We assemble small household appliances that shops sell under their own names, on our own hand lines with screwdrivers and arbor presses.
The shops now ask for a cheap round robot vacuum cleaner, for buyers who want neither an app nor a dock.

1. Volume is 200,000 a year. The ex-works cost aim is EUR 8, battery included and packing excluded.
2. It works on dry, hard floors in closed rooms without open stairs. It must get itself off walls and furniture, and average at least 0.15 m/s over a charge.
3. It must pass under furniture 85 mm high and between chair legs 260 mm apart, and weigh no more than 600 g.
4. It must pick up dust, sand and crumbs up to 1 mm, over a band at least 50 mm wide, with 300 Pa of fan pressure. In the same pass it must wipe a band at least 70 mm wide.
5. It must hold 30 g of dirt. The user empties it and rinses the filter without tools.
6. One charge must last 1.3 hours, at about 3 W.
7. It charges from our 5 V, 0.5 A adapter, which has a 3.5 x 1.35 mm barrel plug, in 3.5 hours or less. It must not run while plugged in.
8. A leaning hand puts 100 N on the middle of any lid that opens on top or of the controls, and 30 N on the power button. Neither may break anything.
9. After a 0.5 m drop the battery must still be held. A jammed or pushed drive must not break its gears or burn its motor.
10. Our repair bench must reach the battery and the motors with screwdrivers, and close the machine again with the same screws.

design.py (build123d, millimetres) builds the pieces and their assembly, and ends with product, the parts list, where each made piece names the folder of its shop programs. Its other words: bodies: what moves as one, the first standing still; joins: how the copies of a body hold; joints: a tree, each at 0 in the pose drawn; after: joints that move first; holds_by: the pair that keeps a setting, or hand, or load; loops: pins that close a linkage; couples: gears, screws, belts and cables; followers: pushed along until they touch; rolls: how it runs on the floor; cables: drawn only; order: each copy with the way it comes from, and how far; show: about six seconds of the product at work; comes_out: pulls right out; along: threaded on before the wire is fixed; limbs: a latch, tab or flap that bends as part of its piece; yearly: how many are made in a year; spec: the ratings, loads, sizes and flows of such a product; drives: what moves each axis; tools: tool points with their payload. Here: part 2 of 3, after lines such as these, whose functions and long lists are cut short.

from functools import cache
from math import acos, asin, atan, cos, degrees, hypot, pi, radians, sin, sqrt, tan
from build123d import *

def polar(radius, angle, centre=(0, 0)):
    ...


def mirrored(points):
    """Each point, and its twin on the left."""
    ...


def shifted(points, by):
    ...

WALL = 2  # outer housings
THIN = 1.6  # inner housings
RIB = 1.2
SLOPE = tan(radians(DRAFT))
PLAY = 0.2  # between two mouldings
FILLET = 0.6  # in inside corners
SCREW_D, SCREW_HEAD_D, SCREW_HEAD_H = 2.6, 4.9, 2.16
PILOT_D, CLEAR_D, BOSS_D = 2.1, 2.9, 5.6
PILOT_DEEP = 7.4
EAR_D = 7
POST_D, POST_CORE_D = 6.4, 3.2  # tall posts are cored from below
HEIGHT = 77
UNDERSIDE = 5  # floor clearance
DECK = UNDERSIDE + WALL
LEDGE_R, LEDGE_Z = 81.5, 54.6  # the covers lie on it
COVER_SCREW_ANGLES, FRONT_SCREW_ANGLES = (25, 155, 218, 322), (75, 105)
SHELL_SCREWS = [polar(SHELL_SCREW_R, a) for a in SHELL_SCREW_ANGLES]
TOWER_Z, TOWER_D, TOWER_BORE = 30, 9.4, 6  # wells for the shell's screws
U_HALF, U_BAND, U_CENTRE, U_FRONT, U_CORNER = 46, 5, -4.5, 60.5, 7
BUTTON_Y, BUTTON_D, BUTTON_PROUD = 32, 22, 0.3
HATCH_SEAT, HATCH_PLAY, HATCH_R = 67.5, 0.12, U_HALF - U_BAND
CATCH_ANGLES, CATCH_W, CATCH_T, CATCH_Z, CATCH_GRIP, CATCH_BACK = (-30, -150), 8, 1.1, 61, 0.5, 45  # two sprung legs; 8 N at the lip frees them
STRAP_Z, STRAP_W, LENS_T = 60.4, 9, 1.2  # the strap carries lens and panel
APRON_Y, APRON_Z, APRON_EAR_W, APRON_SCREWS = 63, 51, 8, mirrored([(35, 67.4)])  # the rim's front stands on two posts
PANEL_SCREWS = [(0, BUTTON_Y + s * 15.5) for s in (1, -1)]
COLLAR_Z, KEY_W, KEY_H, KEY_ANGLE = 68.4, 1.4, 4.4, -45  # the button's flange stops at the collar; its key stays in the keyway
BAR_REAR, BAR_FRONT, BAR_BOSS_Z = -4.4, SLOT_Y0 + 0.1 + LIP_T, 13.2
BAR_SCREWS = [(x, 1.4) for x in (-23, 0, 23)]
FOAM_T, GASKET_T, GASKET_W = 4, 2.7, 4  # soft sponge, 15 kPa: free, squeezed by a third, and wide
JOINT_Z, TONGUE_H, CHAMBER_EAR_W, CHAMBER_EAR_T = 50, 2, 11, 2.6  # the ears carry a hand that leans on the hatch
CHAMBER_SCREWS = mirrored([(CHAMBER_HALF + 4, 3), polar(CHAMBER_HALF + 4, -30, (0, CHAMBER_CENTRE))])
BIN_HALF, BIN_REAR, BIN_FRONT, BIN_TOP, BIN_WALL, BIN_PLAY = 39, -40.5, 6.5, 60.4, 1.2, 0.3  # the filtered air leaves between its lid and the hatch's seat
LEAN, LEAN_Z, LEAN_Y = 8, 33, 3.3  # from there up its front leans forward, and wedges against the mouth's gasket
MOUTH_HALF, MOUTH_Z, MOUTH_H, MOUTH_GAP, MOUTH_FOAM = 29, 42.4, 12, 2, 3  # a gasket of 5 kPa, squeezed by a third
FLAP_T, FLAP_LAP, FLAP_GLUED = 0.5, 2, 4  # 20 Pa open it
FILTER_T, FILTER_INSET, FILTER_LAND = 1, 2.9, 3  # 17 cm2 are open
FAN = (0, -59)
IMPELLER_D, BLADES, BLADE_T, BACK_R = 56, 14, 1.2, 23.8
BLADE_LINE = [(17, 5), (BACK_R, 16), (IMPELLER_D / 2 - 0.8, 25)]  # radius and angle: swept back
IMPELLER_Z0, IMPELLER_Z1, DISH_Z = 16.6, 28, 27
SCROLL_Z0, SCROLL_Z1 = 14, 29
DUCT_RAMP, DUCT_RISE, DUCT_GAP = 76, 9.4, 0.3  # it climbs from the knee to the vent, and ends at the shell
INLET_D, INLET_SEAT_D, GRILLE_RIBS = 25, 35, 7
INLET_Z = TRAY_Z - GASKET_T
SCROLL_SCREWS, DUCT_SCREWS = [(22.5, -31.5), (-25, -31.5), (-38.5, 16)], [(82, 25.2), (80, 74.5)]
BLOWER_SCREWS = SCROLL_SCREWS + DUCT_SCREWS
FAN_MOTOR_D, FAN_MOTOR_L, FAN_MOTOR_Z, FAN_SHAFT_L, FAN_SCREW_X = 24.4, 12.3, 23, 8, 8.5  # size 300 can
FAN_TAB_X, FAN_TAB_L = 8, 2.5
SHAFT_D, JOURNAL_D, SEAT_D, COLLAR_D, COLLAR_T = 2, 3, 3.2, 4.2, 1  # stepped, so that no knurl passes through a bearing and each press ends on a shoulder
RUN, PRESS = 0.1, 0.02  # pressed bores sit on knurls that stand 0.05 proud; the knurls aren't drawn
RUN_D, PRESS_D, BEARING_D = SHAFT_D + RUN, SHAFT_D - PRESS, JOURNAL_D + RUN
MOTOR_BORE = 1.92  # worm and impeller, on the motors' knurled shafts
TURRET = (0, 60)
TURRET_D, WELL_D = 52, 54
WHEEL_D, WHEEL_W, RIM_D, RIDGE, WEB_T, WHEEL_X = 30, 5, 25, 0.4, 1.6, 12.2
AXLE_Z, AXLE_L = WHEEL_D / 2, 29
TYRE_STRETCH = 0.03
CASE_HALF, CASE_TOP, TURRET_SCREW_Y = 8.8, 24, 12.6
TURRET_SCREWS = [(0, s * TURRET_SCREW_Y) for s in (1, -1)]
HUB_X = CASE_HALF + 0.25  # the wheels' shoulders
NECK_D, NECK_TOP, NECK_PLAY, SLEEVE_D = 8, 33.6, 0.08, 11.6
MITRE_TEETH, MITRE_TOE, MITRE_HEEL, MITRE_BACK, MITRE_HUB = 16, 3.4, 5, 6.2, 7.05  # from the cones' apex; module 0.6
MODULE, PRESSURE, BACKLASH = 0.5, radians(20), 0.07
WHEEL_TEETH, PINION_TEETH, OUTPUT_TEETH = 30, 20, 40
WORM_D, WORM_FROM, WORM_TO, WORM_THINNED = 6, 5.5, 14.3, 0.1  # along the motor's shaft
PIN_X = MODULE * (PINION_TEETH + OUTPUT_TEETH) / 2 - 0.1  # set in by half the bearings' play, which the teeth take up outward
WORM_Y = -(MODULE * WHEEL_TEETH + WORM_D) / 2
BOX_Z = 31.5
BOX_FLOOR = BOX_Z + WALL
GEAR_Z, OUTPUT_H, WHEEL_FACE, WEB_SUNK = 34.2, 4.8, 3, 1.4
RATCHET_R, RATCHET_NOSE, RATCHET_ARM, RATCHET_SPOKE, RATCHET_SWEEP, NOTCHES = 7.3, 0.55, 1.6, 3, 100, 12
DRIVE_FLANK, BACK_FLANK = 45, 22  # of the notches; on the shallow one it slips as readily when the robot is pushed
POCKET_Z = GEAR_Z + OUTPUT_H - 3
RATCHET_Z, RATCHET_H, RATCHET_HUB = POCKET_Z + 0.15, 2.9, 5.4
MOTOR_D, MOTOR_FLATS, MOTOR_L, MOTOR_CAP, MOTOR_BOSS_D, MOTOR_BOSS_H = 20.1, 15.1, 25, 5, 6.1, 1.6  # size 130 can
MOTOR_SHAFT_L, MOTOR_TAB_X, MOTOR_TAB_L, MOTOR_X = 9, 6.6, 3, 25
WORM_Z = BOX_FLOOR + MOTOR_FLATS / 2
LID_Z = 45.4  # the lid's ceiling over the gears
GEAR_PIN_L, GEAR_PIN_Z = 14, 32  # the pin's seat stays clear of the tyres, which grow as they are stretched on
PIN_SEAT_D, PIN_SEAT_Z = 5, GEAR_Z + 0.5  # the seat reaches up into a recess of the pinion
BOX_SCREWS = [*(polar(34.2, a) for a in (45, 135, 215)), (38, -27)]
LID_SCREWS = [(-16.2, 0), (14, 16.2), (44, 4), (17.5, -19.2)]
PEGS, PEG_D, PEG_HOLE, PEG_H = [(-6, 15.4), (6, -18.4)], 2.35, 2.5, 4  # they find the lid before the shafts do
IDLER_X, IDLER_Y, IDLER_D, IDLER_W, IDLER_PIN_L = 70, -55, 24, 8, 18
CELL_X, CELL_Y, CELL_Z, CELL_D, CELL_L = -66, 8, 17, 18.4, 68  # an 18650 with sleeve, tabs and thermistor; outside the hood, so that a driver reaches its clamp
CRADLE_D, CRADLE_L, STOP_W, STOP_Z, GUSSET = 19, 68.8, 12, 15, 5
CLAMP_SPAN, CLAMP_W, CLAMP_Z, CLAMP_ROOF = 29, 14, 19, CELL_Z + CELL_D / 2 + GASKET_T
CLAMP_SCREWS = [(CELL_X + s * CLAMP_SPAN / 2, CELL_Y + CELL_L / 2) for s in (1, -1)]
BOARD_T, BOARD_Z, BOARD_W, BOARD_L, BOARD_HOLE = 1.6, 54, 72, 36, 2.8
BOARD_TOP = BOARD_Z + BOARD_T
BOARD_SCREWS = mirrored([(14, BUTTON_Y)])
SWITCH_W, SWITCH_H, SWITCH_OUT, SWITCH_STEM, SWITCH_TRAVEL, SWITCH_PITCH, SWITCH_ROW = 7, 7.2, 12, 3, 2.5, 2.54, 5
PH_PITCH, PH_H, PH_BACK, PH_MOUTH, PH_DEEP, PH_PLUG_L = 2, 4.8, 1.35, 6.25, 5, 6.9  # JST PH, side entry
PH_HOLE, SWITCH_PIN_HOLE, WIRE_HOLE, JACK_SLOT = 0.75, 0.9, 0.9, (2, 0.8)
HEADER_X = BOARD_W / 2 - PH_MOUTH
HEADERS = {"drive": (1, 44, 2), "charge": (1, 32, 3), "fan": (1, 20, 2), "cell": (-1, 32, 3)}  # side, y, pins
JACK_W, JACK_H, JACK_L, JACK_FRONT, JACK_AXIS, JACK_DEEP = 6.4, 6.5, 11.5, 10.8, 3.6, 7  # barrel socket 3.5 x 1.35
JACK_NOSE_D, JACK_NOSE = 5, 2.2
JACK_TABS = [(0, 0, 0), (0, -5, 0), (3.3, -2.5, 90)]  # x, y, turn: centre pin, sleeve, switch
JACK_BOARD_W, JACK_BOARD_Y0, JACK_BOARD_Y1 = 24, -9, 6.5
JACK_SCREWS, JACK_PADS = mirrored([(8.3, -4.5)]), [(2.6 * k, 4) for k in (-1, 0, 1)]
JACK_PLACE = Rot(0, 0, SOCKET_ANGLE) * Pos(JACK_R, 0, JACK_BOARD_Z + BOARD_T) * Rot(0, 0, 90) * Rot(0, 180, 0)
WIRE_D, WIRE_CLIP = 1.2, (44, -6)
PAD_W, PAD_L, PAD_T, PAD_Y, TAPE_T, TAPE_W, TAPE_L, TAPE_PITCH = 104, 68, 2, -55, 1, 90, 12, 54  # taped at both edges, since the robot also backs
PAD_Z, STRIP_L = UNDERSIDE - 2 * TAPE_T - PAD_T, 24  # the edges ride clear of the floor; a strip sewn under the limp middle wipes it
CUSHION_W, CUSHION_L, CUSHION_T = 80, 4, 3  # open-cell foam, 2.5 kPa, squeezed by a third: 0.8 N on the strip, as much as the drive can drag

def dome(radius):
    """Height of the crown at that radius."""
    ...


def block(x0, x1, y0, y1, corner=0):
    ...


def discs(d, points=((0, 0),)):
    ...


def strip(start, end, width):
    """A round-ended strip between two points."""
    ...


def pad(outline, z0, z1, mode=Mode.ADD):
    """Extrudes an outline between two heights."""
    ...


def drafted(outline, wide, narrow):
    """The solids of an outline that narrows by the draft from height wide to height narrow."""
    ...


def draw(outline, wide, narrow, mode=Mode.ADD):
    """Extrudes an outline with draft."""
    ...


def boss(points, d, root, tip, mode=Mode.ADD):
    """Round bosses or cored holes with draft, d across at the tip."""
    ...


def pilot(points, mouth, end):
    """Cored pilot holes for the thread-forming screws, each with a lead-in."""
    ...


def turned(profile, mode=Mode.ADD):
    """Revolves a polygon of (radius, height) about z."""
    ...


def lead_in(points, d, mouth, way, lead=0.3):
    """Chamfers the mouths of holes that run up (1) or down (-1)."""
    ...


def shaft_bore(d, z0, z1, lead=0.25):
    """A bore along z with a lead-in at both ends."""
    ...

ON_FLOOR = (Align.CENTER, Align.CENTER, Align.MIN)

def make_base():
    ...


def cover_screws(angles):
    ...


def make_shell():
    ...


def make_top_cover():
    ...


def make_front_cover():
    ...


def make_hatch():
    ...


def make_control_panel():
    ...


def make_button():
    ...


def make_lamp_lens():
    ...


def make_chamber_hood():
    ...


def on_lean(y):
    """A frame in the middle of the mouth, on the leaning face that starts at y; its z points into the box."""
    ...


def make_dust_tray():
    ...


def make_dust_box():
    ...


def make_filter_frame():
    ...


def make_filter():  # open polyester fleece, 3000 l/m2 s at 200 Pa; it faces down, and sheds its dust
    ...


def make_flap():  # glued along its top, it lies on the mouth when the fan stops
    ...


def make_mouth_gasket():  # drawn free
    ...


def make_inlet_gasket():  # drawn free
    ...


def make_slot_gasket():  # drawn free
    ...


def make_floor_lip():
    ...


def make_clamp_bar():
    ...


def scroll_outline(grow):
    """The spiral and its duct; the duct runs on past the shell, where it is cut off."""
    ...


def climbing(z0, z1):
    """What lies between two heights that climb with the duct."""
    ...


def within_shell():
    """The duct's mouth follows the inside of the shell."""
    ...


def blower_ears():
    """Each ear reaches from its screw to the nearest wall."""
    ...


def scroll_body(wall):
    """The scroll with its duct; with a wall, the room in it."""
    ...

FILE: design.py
def climbing_pad(outline, z0, z1, mode=Mode.ADD):
    add([Solid.extrude(face, (0, 0, HEIGHT)) & climbing(z0, z1) for face in outline.faces()], mode=mode)


@cache
def make_scroll():
    tower, top = FAN_MOTOR_D + 1, FAN_MOTOR_Z + THIN
    with BuildPart() as scroll:
        add(scroll_body(0))
        climbing_pad(blower_ears() - discs(CLEAR_D, BLOWER_SCREWS), SCROLL_Z1 - WALL, SCROLL_Z1)
        add(scroll_body(THIN), mode=Mode.SUBTRACT)
        add(within_shell(), mode=Mode.INTERSECT)
        # the motor hangs in a tower inside the impeller
        turned([(0, SCROLL_Z0 + THIN), (tower / 2 + THIN + 0.15, SCROLL_Z0 + THIN), (tower / 2 + THIN, top - 0.8), (tower / 2 + THIN - 0.8, top), (0, top)])
        boss([(0, 0)], tower, SCROLL_Z0, FAN_MOTOR_Z, Mode.SUBTRACT)
        pad(discs(6.2) + discs(2.3, mirrored([(FAN_SCREW_X, 0)])), FAN_MOTOR_Z, top, Mode.SUBTRACT)  # face of a size 300 motor
    return scroll.part


@cache
def make_blower_cover():
    foot, seat, under = BACK_R + 1, INLET_SEAT_D / 2, INLET_Z - THIN
    with BuildPart() as cover:
        climbing_pad(scroll_outline(THIN) + blower_ears() - discs(CLEAR_D, BLOWER_SCREWS), SCROLL_Z1, SCROLL_Z1 + THIN)
        climbing_pad(scroll_outline(-PLAY) - scroll_outline(-PLAY - 1), SCROLL_Z1 - 1, SCROLL_Z1)  # locating lip
        add(within_shell(), mode=Mode.INTERSECT)
        turned([(0, SCROLL_Z1 + THIN), (foot + 0.7, SCROLL_Z1 + THIN), (seat + 0.3, INLET_Z), (0, INLET_Z)])
        turned([(0, SCROLL_Z1), (foot, SCROLL_Z1), (seat - 0.4, under), (0, under)], Mode.SUBTRACT)
        with BuildSketch() as rib:  # swirl grille
            with BuildLine():
                ThreePointArc(polar(2.5, 0), polar(8, -45), polar(INLET_D / 2 + 1, -70))
                offset(amount=RIB / 2)
            make_face()
        with BuildSketch(Plane.XY.offset(under)):
            Circle(INLET_D / 2)
            with PolarLocations(0, GRILLE_RIBS):
                add(rib.sketch, mode=Mode.SUBTRACT)
            Circle(4.5, mode=Mode.SUBTRACT)
        extrude(amount=THIN, mode=Mode.SUBTRACT)
    return cover.part


def dish(rise):
    """The impeller's domed back, from the axis outward: its underside, or with a rise its top."""
    return [(0, DISH_Z + rise), (12.5 + rise / 3, DISH_Z + rise), (15.6 + rise, DISH_Z - 2.4 + rise / 2),
            (17.6 + rise, IMPELLER_Z0 + rise), (BACK_R, IMPELLER_Z0 + rise)]


def impeller_eye():
    """The cone on which ring and back plate both end."""
    return drafted(discs(2 * BACK_R), FAN_MOTOR_Z + FAN_SHAFT_L, IMPELLER_Z0 - 1)[0]


@cache
def make_impeller():
    root, knee, tip = (Vector(polar(*p)) for p in BLADE_LINE)
    top = FAN_MOTOR_Z + FAN_SHAFT_L
    # inside the ring a blade narrows upward and under it downward, so that two plates mould it
    with BuildPart() as tips:
        with PolarLocations(0, BLADES):
            draw(strip(knee - (tip - knee) / 4, tip, BLADE_T + 0.1), IMPELLER_Z1 - RIB, IMPELLER_Z0)
        pad(discs(IMPELLER_D), IMPELLER_Z1 - RIB, IMPELLER_Z1)
        add(impeller_eye(), mode=Mode.SUBTRACT)  # leaves the ring
    with BuildPart() as impeller:
        with PolarLocations(0, BLADES):
            draw(strip(root, knee + (knee - root) / 4, BLADE_T + 0.1), IMPELLER_Z0 + RIB / 2, IMPELLER_Z1)
        turned([(0, IMPELLER_Z0), *dish(RIB), (BACK_R, IMPELLER_Z0)])
        add(impeller_eye(), mode=Mode.INTERSECT)
        add(tips.part)
        turned([(0, IMPELLER_Z0), *dish(0)[:-1]], Mode.SUBTRACT)
        pad(discs(5), DISH_Z - 2, DISH_Z)
        boss([(0, 0)], 4.6, DISH_Z + RIB, top + RIB)
        turned([(0, DISH_Z - 2), (MOTOR_BORE / 2 + 0.3, DISH_Z - 2), (MOTOR_BORE / 2, DISH_Z - 1.7), (MOTOR_BORE / 2, top), (0, top)], Mode.SUBTRACT)
    return impeller.part


# Gears

def involute(angle):
    return tan(angle) - angle


def toothed(teeth, flank):
    """A gear's outline from one flank: (radius, half the tooth's angle) at root, base circle, pitch circle and tip."""
    with BuildSketch() as outline:
        with BuildLine():
            for k in range(teeth):
                middle = 360 * k / teeth
                rising, falling = ([polar(r, middle + side * degrees(half)) for r, half in flank] for side in (-1, 1))
                for root, base, pitch, tip in (rising, falling):
                    Line(root, base)
                    ThreePointArc(base, pitch, tip)
                Line(rising[-1], falling[-1])
                Line(falling[0], polar(flank[0][0], middle + 360 / teeth - degrees(flank[0][1])))
        make_face()
    return outline.sketch


def spur(teeth):
    """Involute teeth, the first on +x."""
    pitch = MODULE * teeth / 2
    base, root = pitch * cos(PRESSURE), pitch - 1.25 * MODULE
    half = lambda r: (pi * MODULE / 2 - BACKLASH) / (2 * pitch) + involute(PRESSURE) - involute(acos(min(base / r, 1)))
    return toothed(teeth, [(r, half(r)) for r in (root, max(base, root + 0.3 * MODULE), pitch, pitch + MODULE)])


def mitre_teeth(z):
    """Spherical involute teeth on a 45 degree cone, cut square to the axis at z from the apex."""
    cone, module = pi / 4, 2 * sin(pi / 4) / MITRE_TEETH
    base = asin(sin(cone) * cos(PRESSURE))
    roll = lambda a: acos(min(cos(a) / cos(base), 1)) / sin(base) - acos(min(tan(base) / tan(a), 1))
    half = lambda a: pi / (2 * MITRE_TEETH) - BACKLASH / (2 * MITRE_HEEL) + roll(cone) - roll(max(a, base))
    return toothed(MITRE_TEETH, [(z * tan(a), half(a)) for a in (cone - atan(1.25 * module), base, cone, cone + atan(module))])


@cache
def make_mitre_gear():
    with BuildPart() as gear:
        loft([Pos(0, 0, z) * mitre_teeth(z) for z in (MITRE_TOE, MITRE_HEEL)], ruled=True)
        pad(mitre_teeth(MITRE_HEEL), MITRE_HEEL, MITRE_BACK)
        pad(discs(5.8), MITRE_BACK, MITRE_HUB)
        shaft_bore(SEAT_D - PRESS, MITRE_TOE, MITRE_HUB, 0.2)
    return gear.part


def worm_bore(behind=0, beyond=0):
    """The bore with its lead-in and the step that the shaft's end stops on; run on at both ends, it is the mould's core pin."""
    start, radius, vent = MOTOR_BOSS_H + 0.4, MOTOR_BORE / 2, 0.55
    return [(0, start - behind - 0.1), (radius + 0.25, start - behind - 0.1), (radius + 0.25, start), (radius, start + 0.25),
            (radius, MOTOR_SHAFT_L), (vent, MOTOR_SHAFT_L), (vent, WORM_TO + beyond), (0, WORM_TO + beyond)]


@cache
def make_worm():  # along the motor's shaft
    lead, root, tip = pi * MODULE, WORM_D / 2 - 1.25 * MODULE, WORM_D / 2 + MODULE
    gap = lambda r: (lead / 2 + WORM_THINNED) / 2 + (r - WORM_D / 2) * tan(PRESSURE)
    first = MOTOR_X - PIN_X - 3.5 * lead  # a thread stands where the wheel meshes
    section = Plane.XZ * Face(Wire.make_polygon([(root, -gap(root)), (tip + 0.1, -gap(tip + 0.1)), (tip + 0.1, gap(tip + 0.1)), (root, gap(root))]))
    groove = Solid.sweep(section, Wire([Edge.make_helix(lead, lead, WORM_D / 2)]), is_frenet=True)
    with BuildPart() as worm:
        pad(discs(2 * tip), WORM_FROM, WORM_TO)
        for turn in range(7):
            add(Pos(0, 0, first + turn * lead) * groove, mode=Mode.SUBTRACT)
        pad(discs(2 * root - 0.2), MOTOR_BOSS_H + 0.4, WORM_FROM)
        turned(worm_bore(), Mode.SUBTRACT)
    return worm.part


@cache
def make_worm_wheel():  # with its pinion
    z0, z1 = WORM_Z - WHEEL_FACE / 2, WORM_Z + WHEEL_FACE / 2
    with BuildPart() as wheel:
        pad(spur(WHEEL_TEETH), z0, z1)
        pad(spur(PINION_TEETH), GEAR_Z, z0)
        pad(discs(11) - discs(4.6), z1 - WEB_SUNK, z1, Mode.SUBTRACT)  # web
        pad(discs(4.6), z1, z1 + 0.4)
        pad(discs(PIN_SEAT_D + 0.6), GEAR_Z, PIN_SEAT_Z, Mode.SUBTRACT)
        shaft_bore(RUN_D, PIN_SEAT_Z, z1 + 0.4)
    return wheel.part


def nose(grow, back, reach):
    """A round-tipped tooth on +x, driven on its -y flank: the ratchet's nose, or with a longer and shallower back its notch."""
    tip, half = 0.3, (DRIVE_FLANK + back) / 2
    centre = (RATCHET_R + RATCHET_NOSE + grow - tip / cos(radians(DRIVE_FLANK)), 0)
    point = polar(tip / cos(radians(half)), back - half, centre)
    with BuildSketch() as outline:
        Polygon(polar(1.7, -90 - DRIVE_FLANK, point), point, polar(reach, 90 + back, point), align=None)
        fillet(outline.vertices().sort_by(Axis.X)[-1], tip)
    return outline.sketch


@cache
def make_output_gear():
    with BuildPart() as gear:
        pad(spur(OUTPUT_TEETH), GEAR_Z, GEAR_Z + OUTPUT_H)
        with BuildSketch() as pocket:
            Circle(RATCHET_R)
            with PolarLocations(0, NOTCHES):
                add(nose(0, BACK_FLANK, 2.2))
        pad(pocket.sketch, POCKET_Z, GEAR_Z + OUTPUT_H, Mode.SUBTRACT)
        shaft_bore(BEARING_D, GEAR_Z, POCKET_Z, 0.2)
    return gear.part


@cache
def make_ratchet():  # two sprung arms that slip in a jam
    radius = RATCHET_R - 0.15 - RATCHET_ARM / 2
    with BuildSketch() as arm:
        with BuildLine() as line:
            CenterArc((0, 0), radius, 8, -RATCHET_SWEEP - 8)
        SlotArc(line.edge(), RATCHET_ARM)
        add(Rot(0, 0, -RATCHET_SWEEP) * block(0, radius + 0.4, -RATCHET_SPOKE / 2, RATCHET_SPOKE / 2, 0.5))
        add(nose(0.04, DRIVE_FLANK, 1.7))
    with BuildPart() as ratchet:
        with BuildSketch(Plane.XY.offset(RATCHET_Z)):
            Circle(2.5)
            with PolarLocations(0, 2):
                add(arm.sketch)
        extrude(amount=RATCHET_H)
        pad(discs(5), RATCHET_Z + RATCHET_H, RATCHET_Z + RATCHET_HUB)
        shaft_bore(PRESS_D, RATCHET_Z, RATCHET_Z + RATCHET_HUB, 0.15)
    return ratchet.part


def gear_seat():
    """The collar and the knurled seat of a mitre gear, as (radius, distance from the cones' apex)."""
    collar, seat = COLLAR_D / 2, SEAT_D / 2
    return [(collar - 0.2, MITRE_TOE - COLLAR_T), (collar, MITRE_TOE - COLLAR_T + 0.2), (collar, MITRE_TOE), (seat, MITRE_TOE),
            (seat, MITRE_HUB - 0.5), (JOURNAL_D / 2, MITRE_HUB - 0.2)]


def stub(start, end):
    """The journal's shoulder and the thin end beyond it."""
    journal, thin = JOURNAL_D / 2, SHAFT_D / 2
    return [(journal, start - 0.1), (journal - 0.1, start), (thin, start), (thin, end - 0.25), (thin - 0.25, end), (0, end)]


def spindle_profile():
    return [(r, AXLE_Z + z) for r, z in [(0, MITRE_TOE - COLLAR_T), *gear_seat()]] + stub(RATCHET_Z, LID_Z)


def axle_profile():
    end = stub(HUB_X, AXLE_L / 2)
    return [*[(r, -z) for r, z in end[::-1]], (JOURNAL_D / 2, MITRE_TOE - COLLAR_T), *gear_seat(), *end]


def make_spindle():  # knurled under its gear and its ratchet
    with BuildPart() as spindle:
        turned(spindle_profile())
    return spindle.part


def make_axle():  # knurled under its gear and its wheels
    with BuildPart() as axle:
        turned(axle_profile())
    return axle.part


# Gearbox, about the turret's axis

def gear_bay(grow):
    return block(-11.8 - grow, MOTOR_X - THIN + grow, WORM_Y - 4.3 - grow, 11.8 + grow, 2 + grow)


def motor_bay(grow):
    """Pocket for a size 130 motor, lying on a flat."""
    half = MOTOR_D / 2 + 0.1 + grow
    return block(MOTOR_X - 0.05 - grow, MOTOR_X + MOTOR_L + 0.15 + grow, WORM_Y - half, WORM_Y + half, 0.3 + grow)


@cache
def motor_seats():
    """The seat for the motor's boss, and the gap for its rear bearing and terminals."""
    with BuildPart() as seats:
        with Locations(Location((MOTOR_X - THIN / 2, WORM_Y, WORM_Z), (0, 90, 0))):
            Cylinder(MOTOR_BOSS_D / 2 + 0.05, 2 * THIN)
        with BuildSketch(Plane.YZ.offset(MOTOR_X + MOTOR_L - 1)):
            with Locations((WORM_Y, WORM_Z)):
                Circle(MOTOR_BOSS_D / 2 + 0.3)
                SlotOverall(2 * MOTOR_TAB_X + 4, 4)
        extrude(amount=4)
    return seats.part


def gearbox_feet():
    with BuildSketch() as outline:
        for x, y in BOX_SCREWS + shifted(BOARD_SCREWS, (0, -TURRET[1])):
            add(strip((x, y), (0.7 * x, 0.7 * y), EAR_D))
    return outline.sketch


@cache
def make_gearbox():  # its floor is the turret well's roof
    posts, sleeve, bore = shifted(BOARD_SCREWS, (0, -TURRET[1])), CASE_TOP + 0.05, NECK_D / 2 + NECK_PLAY
    wide = bore + SLOPE * (NECK_TOP - sleeve - 0.3)
    with BuildPart() as box:
        pad(discs(WELL_D + 2 * THIN + 0.6) + motor_bay(THIN + 0.4) + gearbox_feet() + discs(EAR_D, LID_SCREWS), BOX_Z, BOX_FLOOR)
        pad(discs(WELL_D - 2 * PLAY) - discs(WELL_D - 2 * PLAY - 2 * RIB), BOX_Z - 1.2, BOX_Z)  # spigot
        for bay in (gear_bay, motor_bay):
            draw(bay(THIN + 0.1), BOX_FLOOR, WORM_Z)
        boss(LID_SCREWS, BOSS_D, BOX_FLOOR, WORM_Z)
        for x, y in PEGS:
            draw(strip((x, y), (x, 0.8 * y), PEG_D + 1), BOX_FLOOR, WORM_Z)
        pad(discs(PEG_D, PEGS), WORM_Z, WORM_Z + THIN)
        with Locations(*[(x, y, WORM_Z + THIN) for x, y in PEGS]):
            Cone(PEG_D / 2, PEG_D / 2 - 0.5, PEG_H - THIN, align=ON_FLOOR)
        for bay in (gear_bay, motor_bay):
            draw(bay(0.05), WORM_Z, BOX_FLOOR, Mode.SUBTRACT)
        add(motor_seats(), mode=Mode.SUBTRACT)
        pilot(LID_SCREWS, WORM_Z, BOX_FLOOR)
        boss(posts, BOSS_D, BOX_FLOOR, BOARD_Z)
        boss(posts, POST_CORE_D - 0.4, BOX_Z, BOARD_Z - PILOT_DEEP - THIN, Mode.SUBTRACT)
        pilot(posts, BOARD_Z, BOARD_Z - PILOT_DEEP)
        # sleeve for the turret's neck, and seat for the gear pin
        boss([(0, 0)], SLEEVE_D, BOX_Z, sleeve)
        pad(discs(SLEEVE_D - 0.6), BOX_FLOOR, GEAR_Z - 0.05)
        turned([(0, sleeve), (wide + 0.3, sleeve), (wide, sleeve + 0.3), (bore, NECK_TOP), (bore + 0.3, GEAR_Z), (0, GEAR_Z)], Mode.SUBTRACT)
        pad(discs(PIN_SEAT_D, [(PIN_X, 0)]), GEAR_PIN_Z - 0.9, PIN_SEAT_Z - 0.05)
        pad(discs(PRESS_D, [(PIN_X, 0)]), GEAR_PIN_Z, PIN_SEAT_Z, Mode.SUBTRACT)
        lead_in([(PIN_X, 0)], PRESS_D, PIN_SEAT_Z - 0.05, -1)
        pad(discs(CLEAR_D, BOX_SCREWS), BOX_Z, BOX_FLOOR, Mode.SUBTRACT)
    return box.part


@cache
def make_gearbox_lid():
    hump, bearings, pins = WORM_Z + MOTOR_FLATS / 2, WORM_Z + WHEEL_FACE / 2 + 0.6, [(0, 0), (PIN_X, 0)]
    with BuildPart() as lid:
        draw(gear_bay(THIN), WORM_Z, LID_Z + THIN)
        draw(motor_bay(THIN), WORM_Z, hump + THIN)
        for x, y in PEGS:
            pad(strip((x, y), (x, 0.8 * y), PEG_D + 2.6), WORM_Z, WORM_Z + THIN)
        for x, y in LID_SCREWS:
            inward = (x + 3, y) if x < 0 else (x, y - 3 if y > 0 else y + 3)
            pad(strip((x, y), inward, BOSS_D + 0.4), WORM_Z, WORM_Z + THIN)
        draw(gear_bay(0.05), WORM_Z, LID_Z, Mode.SUBTRACT)
        draw(motor_bay(0.05), WORM_Z, hump, Mode.SUBTRACT)
        add(motor_seats(), mode=Mode.SUBTRACT)
        pad(discs(5, pins), bearings, LID_Z)
        pad(discs(RUN_D), WORM_Z, LID_Z + 0.5, Mode.SUBTRACT)
        pad(discs(SHAFT_D + 0.05, pins[1:]), WORM_Z, GEAR_PIN_Z + GEAR_PIN_L + 0.1, Mode.SUBTRACT)
        pad(discs(PEG_HOLE, PEGS), WORM_Z, WORM_Z + THIN, Mode.SUBTRACT)
        lead_in(pins, RUN_D, bearings, 1, 0.4)
        lead_in(PEGS, PEG_HOLE, WORM_Z, 1)
        with BuildSketch(Plane.XY.offset(hump)):  # vents over the motor
            with Locations((MOTOR_X + MOTOR_L / 2, WORM_Y)), GridLocations(6.5, 1, 3, 1):
                SlotOverall(MOTOR_D - 4, 4, rotation=90)
        extrude(amount=THIN, mode=Mode.SUBTRACT)
        boss([(0, WORM_Y - 1.5)], 2.6, LID_Z + THIN, BOARD_Z)  # third support of the board
        pad(discs(CLEAR_D, LID_SCREWS), WORM_Z, WORM_Z + THIN, Mode.SUBTRACT)
    return lid.part


# Turret and wheels

def case(grow):
    return block(-CASE_HALF - grow, CASE_HALF + grow, -CASE_HALF - grow, CASE_HALF + grow, 2 + grow)


def axle_bearings():
    with Locations(Location((0, 0, AXLE_Z), (0, 90, 0))):
        Cylinder(BEARING_D / 2, AXLE_L, mode=Mode.SUBTRACT)


@cache
def make_turret_lower():
    disc, seat = UNDERSIDE + THIN, AXLE_Z - 1
    with BuildPart() as turret:
        pad(discs(TURRET_D), UNDERSIDE, disc)
        pad(discs(TURRET_D) - discs(TURRET_D - 2 * RIB), disc, disc + 1.4)  # rim
        draw(case(0.1), disc, AXLE_Z)
        boss(TURRET_SCREWS, TOWER_BORE + 2.6, disc, AXLE_Z)
        draw(case(-THIN), AXLE_Z, disc, Mode.SUBTRACT)
        boss(TURRET_SCREWS, TOWER_BORE - 0.4, UNDERSIDE, seat - THIN, Mode.SUBTRACT)
        pad(discs(BOSS_D + PLAY, TURRET_SCREWS), seat, AXLE_Z, Mode.SUBTRACT)
        pad(discs(CLEAR_D, TURRET_SCREWS), seat - THIN, seat, Mode.SUBTRACT)
        axle_bearings()
        with BuildSketch(Plane.XY.offset(UNDERSIDE)):
            with Locations(*mirrored([(WHEEL_X + 0.2, 0)])):
                RectangleRounded(WHEEL_W + 1.4, WHEEL_D - 3, 1)
        extrude(amount=THIN, mode=Mode.SUBTRACT)
    return turret.part


@cache
def make_turret_upper():
    ceiling, neck = AXLE_Z + MITRE_HUB + 0.1, NECK_D / 2
    with BuildPart() as turret:
        draw(case(0), AXLE_Z, CASE_TOP)
        for x, y in TURRET_SCREWS:
            draw(strip((x, y), (x, y / 2), 2), AXLE_Z, CASE_TOP - 1)
        boss(TURRET_SCREWS, BOSS_D - 0.2, AXLE_Z, CASE_TOP - 1)
        pad(discs(BOSS_D, TURRET_SCREWS), AXLE_Z - 1, AXLE_Z)  # spigots
        draw(case(-THIN), AXLE_Z, ceiling, Mode.SUBTRACT)
        turned([(0, CASE_TOP), (neck + SLOPE * (NECK_TOP - CASE_TOP), CASE_TOP), (neck, NECK_TOP - 0.4), (neck - 0.4, NECK_TOP), (0, NECK_TOP)])
        shaft_bore(BEARING_D, ceiling, NECK_TOP)
        pilot(TURRET_SCREWS, AXLE_Z - 1, AXLE_Z - 1 + PILOT_DEEP)
        axle_bearings()
    return turret.part


def rim_section(radius):
    """The face on which the tyre sits, with the ridge that keeps it on."""
    half = WHEEL_W / 2
    return [(radius, -half), (radius, -0.9), (radius + RIDGE, 0), (radius, 0.9), (radius, half)]


@cache
def make_drive_wheel():  # -z is the inner side
    half, hub = WHEEL_W / 2, HUB_X - WHEEL_X
    inside = RIM_D / 2 - 1.4
    with BuildPart() as wheel:
        turned([(0, hub), (2.5, hub), (2.5, -WEB_T / 2), (inside, -WEB_T / 2), (inside, -half), *rim_section(RIM_D / 2),
                (inside, half), (inside, WEB_T / 2), (2.5, WEB_T / 2), (2.5, half), (0, half)])
        shaft_bore(PRESS_D, hub, half, 0.15)
    return wheel.part


@cache
def make_tyre():  # its bore is drawn free; it is stretched on
    half = WHEEL_W / 2
    with BuildPart() as tyre:
        with BuildSketch(Plane.XZ):
            with BuildLine():
                Polyline((WHEEL_D / 2 - 1, -half), *rim_section(RIM_D / 2 * (1 - TYRE_STRETCH)), (WHEEL_D / 2 - 1, half))
                ThreePointArc((WHEEL_D / 2 - 1, half), (WHEEL_D / 2, 0), (WHEEL_D / 2 - 1, -half))
            make_face()
        revolve(axis=Axis.Z)
    return tyre.part


@cache
def make_idler():
    half, radius = IDLER_W / 2, IDLER_D / 2
    with BuildPart() as idler:
        with BuildSketch(Plane.XZ):
            with BuildLine():
                side = [(radius - 0.9, half), (radius - 2.1, half), (radius - 2.2, WEB_T / 2), (2.6, WEB_T / 2), (2.5, half + 0.4), (0, half + 0.4)]
                Polyline(*side, *[(r, -z) for r, z in side[::-1]])
                ThreePointArc(side[0], (radius, 0), (side[0][0], -half))
            make_face()
        revolve(axis=Axis.Z)
        shaft_bore(RUN_D + 0.1, -half - 0.4, half + 0.4)
    return idler.part


# Cell clamp, boards and mop

def clamp_room():
    room = drafted(block(-CRADLE_D / 2 - 0.2, CRADLE_D / 2 + 0.2, -CLAMP_W, CLAMP_W), CLAMP_Z, CLAMP_ROOF)[0]
    return room.fillet(FILLET, room.edges().filter_by(Axis.Y).group_by(Axis.Z)[-1])


def clamp_rib():
    half = CRADLE_D / 2 + 0.8
    with BuildPart() as rib:
        draw(block(-half, half, -RIB / 2, RIB / 2), CLAMP_ROOF + 0.5, CELL_Z + CELL_D / 3)
        with Locations(Location((0, 0, CELL_Z), (90, 0, 0))):
            Cylinder(CRADLE_D / 2, 2 * RIB, mode=Mode.SUBTRACT)
    return rib.part


@cache
def make_cell_clamp():
    ears, inside = mirrored([(CLAMP_SPAN / 2, 0)]), CRADLE_D / 2 + 0.2
    with BuildPart() as clamp:
        draw(block(-inside - THIN, inside + THIN, -CLAMP_W / 2, CLAMP_W / 2), CLAMP_Z, CLAMP_ROOF + THIN)
        draw(block(-CLAMP_SPAN / 2 - 3.5, CLAMP_SPAN / 2 + 3.5, -CLAMP_W / 2, CLAMP_W / 2, 3.5), CLAMP_Z, CLAMP_Z + WALL)
        add(clamp_room(), mode=Mode.SUBTRACT)
        for side in (1, -1):  # two ribs keep the cell down in a fall
            add(Pos(0, side * (CLAMP_W / 2 - 1)) * clamp_rib())
        pad(discs(CLEAR_D, ears), CLAMP_Z, CLAMP_Z + WALL, Mode.SUBTRACT)
    return clamp.part


def make_cell_pad():  # drawn free; it presses the cell into the cradle
    with BuildPart() as foam:
        pad(block(-CELL_D / 2 + 1, CELL_D / 2 - 1, -CLAMP_W / 2 + 2, CLAMP_W / 2 - 2, 2), 0, FOAM_T)
    return foam.part


def header_pins(name):
    side, y, pins = HEADERS[name]
    return [(side * HEADER_X, y + side * PH_PITCH * (k - (pins - 1) / 2)) for k in range(pins)]


def switch_pins():
    return [(SWITCH_PITCH * k, BUTTON_Y + row * SWITCH_ROW / 2) for row in (1, -1) for k in (-1, 0, 1)]


@cache
def make_main_board():
    with BuildPart() as board:
        pad(block(-BOARD_W / 2, BOARD_W / 2, BUTTON_Y - BOARD_L / 2, BUTTON_Y + BOARD_L / 2), 0, BOARD_T)
        pad(discs(BOARD_HOLE, BOARD_SCREWS), 0, BOARD_T, Mode.SUBTRACT)
        pad(discs(SWITCH_PIN_HOLE, switch_pins()), 0, BOARD_T, Mode.SUBTRACT)
        pad(discs(PH_HOLE, [pin for name in HEADERS for pin in header_pins(name)]), 0, BOARD_T, Mode.SUBTRACT)
    return board.part


@cache
def make_socket_board():
    with BuildPart() as board:
        pad(block(-JACK_BOARD_W / 2, JACK_BOARD_W / 2, JACK_BOARD_Y0, JACK_BOARD_Y1), 0, BOARD_T)
        with BuildSketch():
            for x, y, turn in JACK_TABS:
                with Locations((x, y)):
                    SlotOverall(*JACK_SLOT, rotation=turn)
            add(discs(BOARD_HOLE, JACK_SCREWS) + discs(WIRE_HOLE, JACK_PADS))
        extrude(amount=BOARD_T, mode=Mode.SUBTRACT)
    return board.part


def make_mop_pad():
    with BuildPart() as mop:
        pad(block(-PAD_W / 2, PAD_W / 2, -PAD_L / 2, PAD_L / 2, 10), 0, PAD_T)
    return mop.part


def make_mop_strip():
    with BuildPart() as felt:
        pad(block(-PAD_W / 2, PAD_W / 2, -STRIP_L / 2, STRIP_L / 2, 3), 0, PAD_Z)
    return felt.part


def make_mop_cushion():  # drawn free
    with BuildPart() as foam:
        pad(block(-CUSHION_W / 2, CUSHION_W / 2, -CUSHION_L / 2, CUSHION_L / 2, 1), 0, CUSHION_T)
    return foam.part


# Bought parts

def make_tape():
    with BuildPart() as tape:
        pad(block(-TAPE_W / 2, TAPE_W / 2, -TAPE_L / 2, TAPE_L / 2, 3), 0, TAPE_T)
    return tape.part


def pan_screw(d, length, head_d, head_h, point):
    with BuildPart() as screw:
        turned([(0, -length), (point[0] / 2, -length), (d / 2, point[1] - length), (d / 2, 0), (head_d / 2, 0), (head_d / 2, head_h), (0, head_h)])
        fillet(screw.edges().filter_by(GeomType.CIRCLE).sort_by(Axis.Z)[-1], 0.45 * head_h)
        with BuildSketch(Plane.XY.offset(head_h)):  # cross recess
            with PolarLocations(0, 2, 0, 180):
                Rectangle(head_d / 2, d / 5)
        extrude(amount=-0.6 * head_h, mode=Mode.SUBTRACT)
    return screw.part


def tapping_screw(length):
    return pan_screw(SCREW_D, length, SCREW_HEAD_D, SCREW_HEAD_H, (0.5, 0.8 * SCREW_D))


def make_motor_screw():
    return pan_screw(2, 4, 4, 1.6, (1.5, 0.24))


def dowel(length):
    with BuildPart() as pin:
        Cylinder(SHAFT_D / 2, length, align=ON_FLOOR)
        chamfer(pin.edges().filter_by(GeomType.CIRCLE), 0.2)
    return pin.part

def motor_can(d, flats, length, cap, boss_d, boss_h, tab_x, tab_l, screws=()):
    """A brushed motor: the front lies on z = 0, and the shaft points to +z."""
    outline = lambda less: discs(d - less) & block(-d, d, (less - flats) / 2, (flats - less) / 2)
    with BuildPart() as motor:
        pad(outline(0), cap - length, 0)
        fillet(motor.faces().sort_by(Axis.Z)[-1].edges(), 0.9)
        pad(outline(1), -length, cap - length)  # end cap
        pad(discs(boss_d), 0, boss_h)
        pad(discs(boss_d), -length - tab_l / 2, -length)  # rear bearing
        for side in (1, -1):
            pad(block(side * tab_x - 0.2, side * tab_x + 0.2, -1, 1), -length - tab_l, -length)  # terminals
        pad(discs(SHAFT_D + 0.04), -2.6, boss_h, Mode.SUBTRACT)
        if screws:
            pad(discs(2, screws), -3, 0, Mode.SUBTRACT)
    return motor.part


def motor_shaft(length):
    with BuildPart() as shaft:
        pad(discs(SHAFT_D), -2.5, length)
        chamfer(shaft.edges().sort_by(Axis.Z)[-1], 0.2)
    return shaft.part


def make_drive_motor():
    return motor_can(MOTOR_D, MOTOR_FLATS, MOTOR_L, MOTOR_CAP, MOTOR_BOSS_D, MOTOR_BOSS_H, MOTOR_TAB_X, MOTOR_TAB_L)


def make_fan_motor():
    return motor_can(FAN_MOTOR_D, 2 * FAN_MOTOR_D, FAN_MOTOR_L, 2.5, 6, 1.2, FAN_TAB_X, FAN_TAB_L, mirrored([(FAN_SCREW_X, 0)]))


def make_cell():
    with BuildPart() as cell:
        Cylinder(CELL_D / 2, CELL_L, align=ON_FLOOR)
        fillet(cell.edges().filter_by(GeomType.CIRCLE), 0.8)
    return cell.part


def make_switch_body():
    half, stem = SWITCH_W / 2, SWITCH_STEM / 2
    with BuildPart() as body:
        pad(block(-half, half, -half, half), 0, SWITCH_H)
        chamfer(body.faces().sort_by(Axis.Z)[-1].edges(), 0.3)
        pad(block(-stem - 0.1, stem + 0.1, -stem - 0.1, stem + 0.1), SWITCH_H - 1, SWITCH_H, Mode.SUBTRACT)
        pad(block(-stem - 0.6, stem + 0.6, -stem - 0.6, stem + 0.6), SWITCH_H - 1.75 - SWITCH_TRAVEL, SWITCH_H - 0.75, Mode.SUBTRACT)
        with Locations(*[(x, y - BUTTON_Y, -1.75) for x, y in switch_pins()]):
            Box(0.6, 0.3, 3.5)
    return body.part


def make_switch_stem():
    stem = SWITCH_STEM / 2
    with BuildPart() as part:
        pad(block(-stem - 0.5, stem + 0.5, -stem - 0.5, stem + 0.5), SWITCH_H - 1.75, SWITCH_H - 0.75)  # foot, held under the lip
        pad(block(-stem, stem, -stem, stem), SWITCH_H - 0.75, SWITCH_OUT)
        chamfer(part.faces().sort_by(Axis.Z)[-1].edges(), 0.3)
    return part.part


def make_socket():
    """The plug enters from -y; the board's top is z = 0."""
    back = JACK_L - JACK_FRONT
    with BuildPart() as socket:
        pad(block(-JACK_W / 2, JACK_W / 2, -JACK_FRONT, 2.5 - JACK_FRONT), 0, JACK_H)
        pad(block(-JACK_W / 2, JACK_W / 2, 1 - JACK_FRONT, back), 0, JACK_AXIS)
        with Locations(Location((0, back, JACK_AXIS), (90, 0, 0))):
            Cylinder(JACK_NOSE_D / 2, JACK_L + JACK_NOSE, align=ON_FLOOR)  # its nose goes through the wall
        with Locations(Location((0, JACK_DEEP - JACK_FRONT, JACK_AXIS), (90, 0, 0))):
            Cylinder(3.7 / 2, JACK_DEEP + JACK_NOSE, align=ON_FLOOR, mode=Mode.SUBTRACT)
            Cylinder(1.3 / 2, JACK_DEEP + JACK_NOSE - 1, align=ON_FLOOR)
        for x, y, turn in JACK_TABS:
            with Locations(Location((x, y, -1), (0, 0, turn))):
                Box(1.6, 0.3, 4)
    return socket.part


def plug_outline(pins, less=0):
    half = PH_PITCH * (pins - 1) / 2 + 1.45 - less
    return block(PH_MOUTH - PH_DEEP, PH_MOUTH - PH_DEEP + PH_PLUG_L, -half, half)


def header(pins):
    """The plug enters from +x; the pins stand on x = 0."""
    half = PH_PITCH * (pins - 1) / 2 + 1.95
    with BuildPart() as part:
        pad(block(-PH_BACK, PH_MOUTH, -half, half), 0, PH_H)
        pad(plug_outline(pins), 0.6, PH_H - 0.6, Mode.SUBTRACT)
        pad(block(PH_MOUTH - PH_DEEP, PH_MOUTH, -0.6, 0.6), PH_H - 0.6, PH_H, Mode.SUBTRACT)  # keyway
        with GridLocations(1, PH_PITCH, 1, pins), Locations((0, 0, -1.7)):
            Box(0.5, 0.5, 3.4)
    return part.part


def plug(pins):
    with BuildPart() as part:
        pad(plug_outline(pins, -0.01), 0.59, PH_H - 0.59)
        pad(block(PH_MOUTH - PH_DEEP + 0.5, PH_MOUTH + 1, -0.5, 0.5), PH_H - 0.6, PH_H - 0.1)  # key
    return part.part


def screws_at(points, z, down=True):
    """Places for screws whose heads bear at z."""
    return [Location((x, y, z), (0 if down else 180, 0, 0)) for x, y in points]


def header_place(name):
    side, y, _ = HEADERS[name]
    return Location((side * HEADER_X, y, BOARD_TOP), (0, 0, 0 if side > 0 else 180))


DRIVE = Pos(*TURRET)
BLOWER = Pos(*FAN)
APEX = (*TURRET, AXLE_Z)
MOTOR_PLACE = DRIVE * Location(Plane((MOTOR_X, WORM_Y, WORM_Z), x_dir=(0, 1, 0), z_dir=(-1, 0, 0)))
FAN_MOTOR_PLACE = BLOWER * Pos(0, 0, FAN_MOTOR_Z)
OUTPUT_PLACE = DRIVE * Rot(0, 0, 180 / OUTPUT_TEETH)
CROWN_PLACE = Location(Plane(APEX, x_dir=(0, 0, 1), z_dir=(1, 0, 0))) * Rot(0, 0, 180 / MITRE_TEETH)
WHEEL_PLACES = [Location((side * WHEEL_X, TURRET[1], AXLE_Z), (0, side * 90, 0)) for side in (1, -1)]
IDLER_PLACES = [Location((x, y, IDLER_D / 2), (0, 90, 0)) for x, y in mirrored([(IDLER_X, IDLER_Y)])]
SWITCH_PLACE = Pos(0, BUTTON_Y, BOARD_TOP)
TAPE_PLACES = [Pos(0, PAD_Y + side * TAPE_PITCH / 2, UNDERSIDE - TAPE_T) for side in (1, -1)]
FLAP_PLACE = on_lean(LEAN_Y - BIN_WALL)
TWO_PIN, THREE_PIN = ("drive", "fan"), ("cell", "charge")

if __name__ == "__main__":
    usual, long, m2 = tapping_screw(8), tapping_screw(10), make_motor_screw()
    tape, idler_pin, header_2, plug_2, header_3, plug_3 = make_tape(), dowel(IDLER_PIN_L), header(2), plug(2), header(3), plug(3)
    assembly = Compound(children=[
        Location() * make_base(),  # Base-1
        Location() * make_shell(),  # Shell-1
        Location() * make_top_cover(),  # Top cover-1
        Location() * make_front_cover(),  # Front cover-1
        Location() * make_hatch(),  # Hatch-1
        Location() * make_control_panel(),  # Control panel-1
        Location() * make_button(),  # Button-1
        Location() * make_lamp_lens(),  # Lamp lens-1
        Location() * make_chamber_hood(),  # Chamber hood-1
        Location() * make_dust_tray(),  # Dust tray-1
        Location() * make_dust_box(),  # Dust box-1
        FLAP_PLACE * make_flap(),  # Flap-1
        Location() * make_filter_frame(),  # Filter frame-1
        Pos(0, 0, BIN_TOP - FILTER_T) * make_filter(),  # Filter-1
        on_lean(LEAN_Y + MOUTH_GAP) * make_mouth_gasket(),  # Mouth gasket-1
        Pos(*FAN, INLET_Z) * make_inlet_gasket(),  # Inlet gasket-1
        Pos(0, 0, DECK) * make_slot_gasket(),  # Slot gasket-1
        Location() * make_floor_lip(),  # Floor lip-1
        Location() * make_clamp_bar(),  # Clamp bar-1
        BLOWER * make_scroll(),  # Scroll-1
        BLOWER * make_blower_cover(),  # Blower cover-1
        BLOWER * make_impeller(),  # Impeller-1
        FAN_MOTOR_PLACE * make_fan_motor(),  # Fan motor-1
        FAN_MOTOR_PLACE * motor_shaft(FAN_SHAFT_L),  # Fan motor shaft-1
        DRIVE * make_gearbox(),  # Gearbox-1
        DRIVE * make_gearbox_lid(),  # Gearbox lid-1
        MOTOR_PLACE * make_drive_motor(),  # Drive motor-1
        MOTOR_PLACE * motor_shaft(MOTOR_SHAFT_L),  # Drive motor shaft-1
        MOTOR_PLACE * make_worm(),  # Worm-1
        DRIVE * Pos(PIN_X, 0) * make_worm_wheel(),  # Worm wheel-1
        DRIVE * Pos(PIN_X, 0, GEAR_PIN_Z) * dowel(GEAR_PIN_L),  # Gear pin-1
        OUTPUT_PLACE * make_output_gear(),  # Output gear-1
        OUTPUT_PLACE * make_ratchet(),  # Slip ratchet-1
        DRIVE * make_spindle(),  # Spindle-1
        *[place * make_mitre_gear() for place in (Location(APEX), CROWN_PLACE)],  # Mitre gear
        DRIVE * make_turret_lower(),  # Turret lower-1
        DRIVE * make_turret_upper(),  # Turret upper-1
        Location(APEX, (0, 90, 0)) * make_axle(),  # Axle-1
        *[place * make_drive_wheel() for place in WHEEL_PLACES],  # Drive wheel
        *[place * make_tyre() for place in WHEEL_PLACES],  # Tyre
        *[place * make_idler() for place in IDLER_PLACES],  # Idler
        *[place * Pos(0, 0, -IDLER_PIN_L / 2) * idler_pin for place in IDLER_PLACES],  # Idler pin
        Location((CELL_X, CELL_Y, CELL_Z), (-90, 0, 0)) * make_cell(),  # Cell-1
        Pos(CELL_X, CELL_Y + CELL_L / 2) * make_cell_clamp(),  # Cell clamp-1
        Pos(CELL_X, CELL_Y + CELL_L / 2, CLAMP_ROOF - FOAM_T) * make_cell_pad(),  # Cell pad-1
        Pos(0, 0, BOARD_Z) * make_main_board(),  # Main board-1
        SWITCH_PLACE * make_switch_body(),  # Power switch-1
        SWITCH_PLACE * make_switch_stem(),  # Switch stem-1
        *[header_place(name) * header_2 for name in TWO_PIN],  # Header
        *[header_place(name) * plug_2 for name in TWO_PIN],  # Plug
        *[header_place(name) * header_3 for name in THREE_PIN],  # Wide header
        *[header_place(name) * plug_3 for name in THREE_PIN],  # Wide plug
        JACK_PLACE * make_socket_board(),  # Socket board-1
        JACK_PLACE * Pos(0, 0, BOARD_T) * make_socket(),  # Charging socket-1
        *[place * tape for place in TAPE_PLACES],  # Hook tape
        *[place * Pos(0, 0, -TAPE_T) * tape for place in TAPE_PLACES],  # Loop tape
        Pos(0, PAD_Y, PAD_Z) * make_mop_pad(),  # Mop pad-1
        Pos(0, PAD_Y) * make_mop_strip(),  # Mop strip-1
        Pos(0, PAD_Y, UNDERSIDE - CUSHION_T) * make_mop_cushion(),  # Mop cushion-1
        *[place * usual for place in screws_at(BAR_SCREWS, BAR_BOSS_Z + THIN)],  # Bar screw
        *[DRIVE * place * usual for place in screws_at(TURRET_SCREWS, AXLE_Z - 1 - THIN, down=False)],  # Turret screw
        *[DRIVE * place * usual for place in screws_at(LID_SCREWS, WORM_Z + THIN)],  # Lid screw
        *[DRIVE * place * usual for place in screws_at(BOX_SCREWS, BOX_FLOOR)],  # Gearbox screw
        *[BLOWER * place * m2 for place in screws_at(mirrored([(FAN_SCREW_X, 0)]), FAN_MOTOR_Z + THIN)],  # Motor screw
        *[BLOWER * place * long for place in screws_at(SCROLL_SCREWS, SCROLL_Z1 + THIN) + screws_at(DUCT_SCREWS, SCROLL_Z1 + DUCT_RISE + THIN)],  # Blower screw
        *[place * usual for place in screws_at(CLAMP_SCREWS, CLAMP_Z + WALL)],  # Cell screw
        *[place * usual for place in screws_at(BOARD_SCREWS, BOARD_TOP)],  # Board screw
        *[JACK_PLACE * place * usual for place in screws_at(JACK_SCREWS, 0, down=False)],  # Socket screw
        *[place * usual for place in screws_at(PANEL_SCREWS, STRAP_Z, down=False)],  # Panel screw
        *[place * long for place in screws_at(CHAMBER_SCREWS, JOINT_Z + CHAMBER_EAR_T)],  # Chamber screw
        *[place * usual for place in screws_at(APRON_SCREWS, APRON_Z + CHAMBER_EAR_T)],  # Apron screw
        *[place * usual for place in screws_at(cover_screws(COVER_SCREW_ANGLES + FRONT_SCREW_ANGLES), LEDGE_Z - WALL, down=False)],  # Cover screw
        *[place * usual for place in screws_at(SHELL_SCREWS, TOWER_Z - WALL, down=False)],  # Shell screw
    ])


def copies(name, count):
    return [f"{name}-{k + 1}" for k in range(count)]


def made(name, material, finish, **more):
    return name, {"folder": name.lower().replace(" ", "_"), "material": material, "finish": finish, **more}


def put(names, way, travel):
    return {"put": [names] if isinstance(names, str) else names, "from": way, "travel": travel}


def catch_limb(name, angle):
    """A leg of the hatch, which bends inward about its root."""
    (x, y), root = polar(HATCH_R - 0.5, angle, (0, U_CENTRE)), dome(hypot(*polar(HATCH_R - 1, angle, (0, U_CENTRE)))) - WALL - 0.6
    return {"name": name, "of": "Hatch-1", "box": [[x - 3.4, y - 4.1, CATCH_Z - 4], [x + 3.4, y + 4.1, root]], "at": [x, y, root],
            "axis": [*polar(1, angle + 90), 0], "range": [0, CATCH_BEND]}


def lead(name, colours, way, ends):
    """One wire from each pole of a plug, side by side along a way, to its terminal. A point of the way is (place, direction, across)."""
    side, wires = HEADERS[name][0], []
    for k, (colour, (x, y), end) in enumerate(zip(colours, header_pins(name), ends)):
        aside = (k - (len(colours) - 1) / 2) * (WIRE_D + 0.1)
        mouth = [x + side * (PH_MOUTH - PH_DEEP + PH_PLUG_L), y, BOARD_TOP + PH_H / 2]
        points = [(mouth, [side, 0, 0]), *[(list(Vector(at) + aside * Vector(across).normalized()), heading) for at, heading, across in way], *end]
        wires.append({"d": WIRE_D, "finish": f"{colour} plastic", "through": [["chassis", list(at), list(heading)] for at, heading in points]})
    return wires


WHITE, RED, BLACK, GREY, NATURAL = "#f1f1ee plastic", "#b92a26 plastic", "#141414 plastic", "#70747a plastic", "#e8e4d8 plastic"
UP, DOWN, RIGHT, LEFT, AHEAD, BEHIND = [0, 0, 1], [0, 0, -1], [1, 0, 0], [-1, 0, 0], [0, 1, 0], [0, -1, 0]
DRIVE_MOTOR = "small brushed DC motor 130, 6 V, 12500 rpm, knurled shaft"  # 7700 rpm and 2.2 mN m at stall on 3.7 V
FAN_MOTOR = "small brushed DC motor 300, fast winding, 3.7 V, 12000 rpm, 2.2 W, knurled shaft"
SWITCH = "PCB latching push switch 7 x 7, self-locking"
HOOK_AND_LOOP = f"hook-and-loop tape {TAPE_W} x {TAPE_L}, the hook side self-adhesive"
MOTOR_AT = list(MOTOR_PLACE.position)
HATCH_LIFT, BIN_LIFT, CATCH_BEND, FLAP_OPEN, FLAP_ROOT = 70, 60, 5.5, 40, MOUTH_H / 2 + FLAP_LAP
TERMINAL_X = MOTOR_X + MOTOR_L + MOTOR_TAB_L
TERMINAL_Z = FAN_MOTOR_Z - FAN_MOTOR_L - FAN_TAB_L / 2

product = {
    "name": "Mini robot vacuum cleaner",
    "yearly": 200000,
    "pieces": dict([
        made("Base", "ABS", RED), made("Shell", "ABS", WHITE), made("Top cover", "ABS", WHITE), made("Front cover", "ABS", WHITE),
        made("Hatch", "ABS", WHITE), made("Control panel", "ABS", WHITE), made("Button", "ABS", "#2c2c2c plastic"),
        made("Lamp lens", "PC", "#1e1e20 plastic"),  # smoked
        made("Chamber hood", "ABS", BLACK), made("Dust tray", "ABS", BLACK),
        made("Dust box", "ABS", GREY), made("Flap", "rubber NR", "black rubber"), made("Filter frame", "ABS", GREY), made("Filter", "felt", "white felt"),
        made("Mouth gasket", "foam", "dark grey foam"), made("Inlet gasket", "foam", "dark grey foam"), made("Slot gasket", "foam", "dark grey foam"),
        made("Floor lip", "TPE", "grey rubber"), made("Clamp bar", "ABS", BLACK),
        made("Scroll", "ABS", BLACK), made("Blower cover", "ABS", BLACK), made("Impeller", "PP", "#d8d8dc plastic"),
        made("Gearbox", "ABS", BLACK), made("Gearbox lid", "ABS", BLACK),
        made("Worm", "acetal (POM)", NATURAL), made("Worm wheel", "PA6", NATURAL), made("Output gear", "acetal (POM)", NATURAL),
        made("Slip ratchet", "acetal (POM)", NATURAL), made("Mitre gear", "acetal (POM)", NATURAL),
        made("Spindle", "cold-heading steel C10C", "nickel"), made("Axle", "cold-heading steel C10C", "nickel"),
        made("Turret lower", "ABS", BLACK), made("Turret upper", "ABS", BLACK),
        made("Drive wheel", "ABS", WHITE), made("Tyre", "TPE", "light grey rubber"), made("Idler", "PP", BLACK),
        made("Cell clamp", "ABS", BLACK), made("Cell pad", "foam", "dark grey foam"),
        made("Main board", "FR4", "green"), made("Socket board", "FR4", "black"),
        made("Mop pad", "felt", "light grey felt"), made("Mop strip", "felt", "light grey felt"), made("Mop cushion", "foam", "light grey foam"),
    ]) | {
        "Drive motor": {"bought": DRIVE_MOTOR, "material": "steel", "finish": "zinc steel", "grams": 16.6},
        "Drive motor shaft": {"bought": DRIVE_MOTOR, "material": "steel", "finish": "steel", "grams": 0.27},
        "Fan motor": {"bought": FAN_MOTOR, "material": "steel", "finish": "zinc steel", "grams": 21.6,
                      "threads": [{"male": False, "d": 2, "pitch": 0.4, "from": [x, 0, 0], "to": [x, 0, -3]} for x in (FAN_SCREW_X, -FAN_SCREW_X)]},
        "Fan motor shaft": {"bought": FAN_MOTOR, "material": "steel", "finish": "steel", "grams": 0.24},
        "Cell": {"bought": "lithium-ion cell 18650, 3.7 V 1200 mAh, sleeved to 18.4 x 68, with 10k NTC thermistor and three leads",
                 "material": "steel", "finish": "#2a6fd0 plastic", "grams": 40},
        "Power switch": {"bought": SWITCH, "material": "pa66", "finish": "grey plastic", "grams": 0.6},
        "Switch stem": {"bought": SWITCH, "material": "pom", "finish": "white plastic", "grams": 0.1},
        "Charging socket": {"bought": "DC barrel socket 3.5 x 1.35, with a round nose, for boards, 12 V 1 A",
                            "material": "pbt", "finish": "black plastic", "grams": 0.57},
        "Header": {"bought": "JST PH header S2B-PH-K, 2 pins, 2 A", "material": "pa66", "finish": "white plastic", "grams": 0.15},
        "Plug": {"bought": "JST PH plug PHR-2, 2 A", "material": "pa66", "finish": "white plastic", "grams": 0.1},
        "Wide header": {"bought": "JST PH header S3B-PH-K, 3 pins, 2 A", "material": "pa66", "finish": "white plastic", "grams": 0.2},
        "Wide plug": {"bought": "JST PH plug PHR-3, 2 A", "material": "pa66", "finish": "white plastic", "grams": 0.15},
        "Hook tape": {"bought": HOOK_AND_LOOP, "material": "fabric", "finish": "black fabric", "grams": 0.4},
        "Loop tape": {"bought": HOOK_AND_LOOP, "material": "fabric", "finish": "white fabric", "grams": 0.3},
        "Gear pin": {"bought": f"ISO2338 2x{GEAR_PIN_L}"},
        "Idler pin": {"bought": f"ISO2338 2x{IDLER_PIN_L}"},
        "Motor screw": {"bought": "ISO7045 M2x4"},  # bought with a nylon locking patch, which the name leaves out
        **{f"{name} screw": {"bought": "TAPPING 2.6x8"} for name in ("Bar", "Turret", "Lid", "Gearbox", "Cell", "Board", "Socket", "Panel", "Apron", "Cover", "Shell")},
        **{f"{name} screw": {"bought": "TAPPING 2.6x10"} for name in ("Blower", "Chamber")},
    },
    "bodies": {
        "chassis": ["Base-1"],
        "turret": ["Turret lower-1", "Turret upper-1", *copies("Turret screw", 2)],
        "axle": ["Axle-1", "Mitre gear-2", *copies("Drive wheel", 2), *copies("Tyre", 2)],
        "spindle": ["Spindle-1", "Mitre gear-1", "Slip ratchet-1"],
        "output gear": ["Output gear-1"],
        "worm wheel": ["Worm wheel-1"],
        "worm": ["Worm-1", "Drive motor shaft-1"],
        "right idler": ["Idler-1"],
        "left idler": ["Idler-2"],
        "impeller": ["Impeller-1", "Fan motor shaft-1"],
        "button": ["Button-1"],
        "switch stem": ["Switch stem-1"],
        "hatch": ["Hatch-1"],
        "dust box": ["Dust box-1", "Flap-1", "Filter frame-1", "Filter-1"],
    },
    "joins": [
        ["Worm-1", "Drive motor shaft-1", "press"], ["Impeller-1", "Fan motor shaft-1", "press"],
        ["Mitre gear-1", "Spindle-1", "press"], ["Slip ratchet-1", "Spindle-1", "press"], ["Mitre gear-2", "Axle-1", "press"],
        *[[f"Drive wheel-{k}", other, "press"] for k in (1, 2) for other in ("Axle-1", f"Tyre-{k}")],
        *[[pin, "Base-1", "snap"] for pin in copies("Idler pin", 2)],
        ["Gear pin-1", "Gearbox-1", "press"],
        ["Filter frame-1", "Dust box-1", "snap"], ["Filter-1", "Filter frame-1", "glue"], ["Flap-1", "Dust box-1", "glue"],
        ["Slot gasket-1", "Base-1", "glue"], ["Mouth gasket-1", "Dust tray-1", "glue"], ["Inlet gasket-1", "Blower cover-1", "glue"],
        ["Cell pad-1", "Cell clamp-1", "glue"], ["Mop cushion-1", "Base-1", "glue"], ["Mop strip-1", "Mop pad-1", "sew"],
        *[join for k in (1, 2) for join in ([f"Hook tape-{k}", "Base-1", "glue"], [f"Loop tape-{k}", "Mop pad-1", "sew"])],
        *[[part, "Main board-1", "solder"] for part in ("Power switch-1", *copies("Header", 2), *copies("Wide header", 2))],
        ["Charging socket-1", "Socket board-1", "solder"],
        *[[f"{male}-{k}", f"{female}-{k}", "press"] for male, female in (("Plug", "Header"), ("Wide plug", "Wide header")) for k in (1, 2)],
    ],
    "joints": [
        {"name": "swivel", "type": "hinge", "on": "chassis", "moves": "turret", "at": [*TURRET, BOX_Z - 3], "axis": UP},
        {"name": "axle", "type": "hinge", "on": "turret", "moves": "axle", "at": list(APEX), "axis": LEFT},
        {"name": "spindle", "type": "hinge", "on": "turret", "moves": "spindle", "at": [*TURRET, BOX_Z - 3], "axis": UP},
        {"name": "output gear", "type": "hinge", "on": "chassis", "moves": "output gear", "at": [*TURRET, GEAR_Z + 1], "axis": UP},
        {"name": "worm wheel", "type": "hinge", "on": "chassis", "moves": "worm wheel", "at": [PIN_X, TURRET[1], WORM_Z], "axis": UP},
        {"name": "drive motor", "type": "hinge", "on": "chassis", "moves": "worm", "at": MOTOR_AT, "axis": RIGHT},
        {"name": "right idler", "type": "hinge", "on": "chassis", "moves": "right idler", "at": [IDLER_X, IDLER_Y, IDLER_D / 2], "axis": LEFT},
        {"name": "left idler", "type": "hinge", "on": "chassis", "moves": "left idler", "at": [-IDLER_X, IDLER_Y, IDLER_D / 2], "axis": LEFT},
        {"name": "impeller", "type": "hinge", "on": "chassis", "moves": "impeller", "at": [*FAN, FAN_MOTOR_Z], "axis": DOWN},
        {"name": "button", "type": "slide", "on": "chassis", "moves": "button", "at": [0, BUTTON_Y, COLLAR_Z], "axis": DOWN, "range": [0, SWITCH_TRAVEL],
         "holds_by": ["Button-1", "Switch stem-1"]},
        {"name": "switch", "type": "slide", "on": "chassis", "moves": "switch stem", "at": [0, BUTTON_Y, BOARD_TOP + SWITCH_H], "axis": DOWN,
         "range": [0, SWITCH_TRAVEL]},
        # the catches hold the hatch shut; once they are pulled past their keepers, it comes off in the hand, and the box after it
        {"name": "hatch", "type": "slide", "on": "chassis", "moves": "hatch", "at": [0, -15, HATCH_SEAT], "axis": UP, "range": [0, HATCH_LIFT],
         "comes_out": True, "after": {"right catch": CATCH_BEND, "left catch": CATCH_BEND}, "holds_by": "hand"},
        {"name": "dust box", "type": "slide", "on": "chassis", "moves": "dust box", "at": [0, -5, LEAN_Z], "axis": UP, "range": [0, BIN_LIFT],
         "comes_out": True, "after": {"hatch": HATCH_LIFT}, "holds_by": "hand"},
    ],
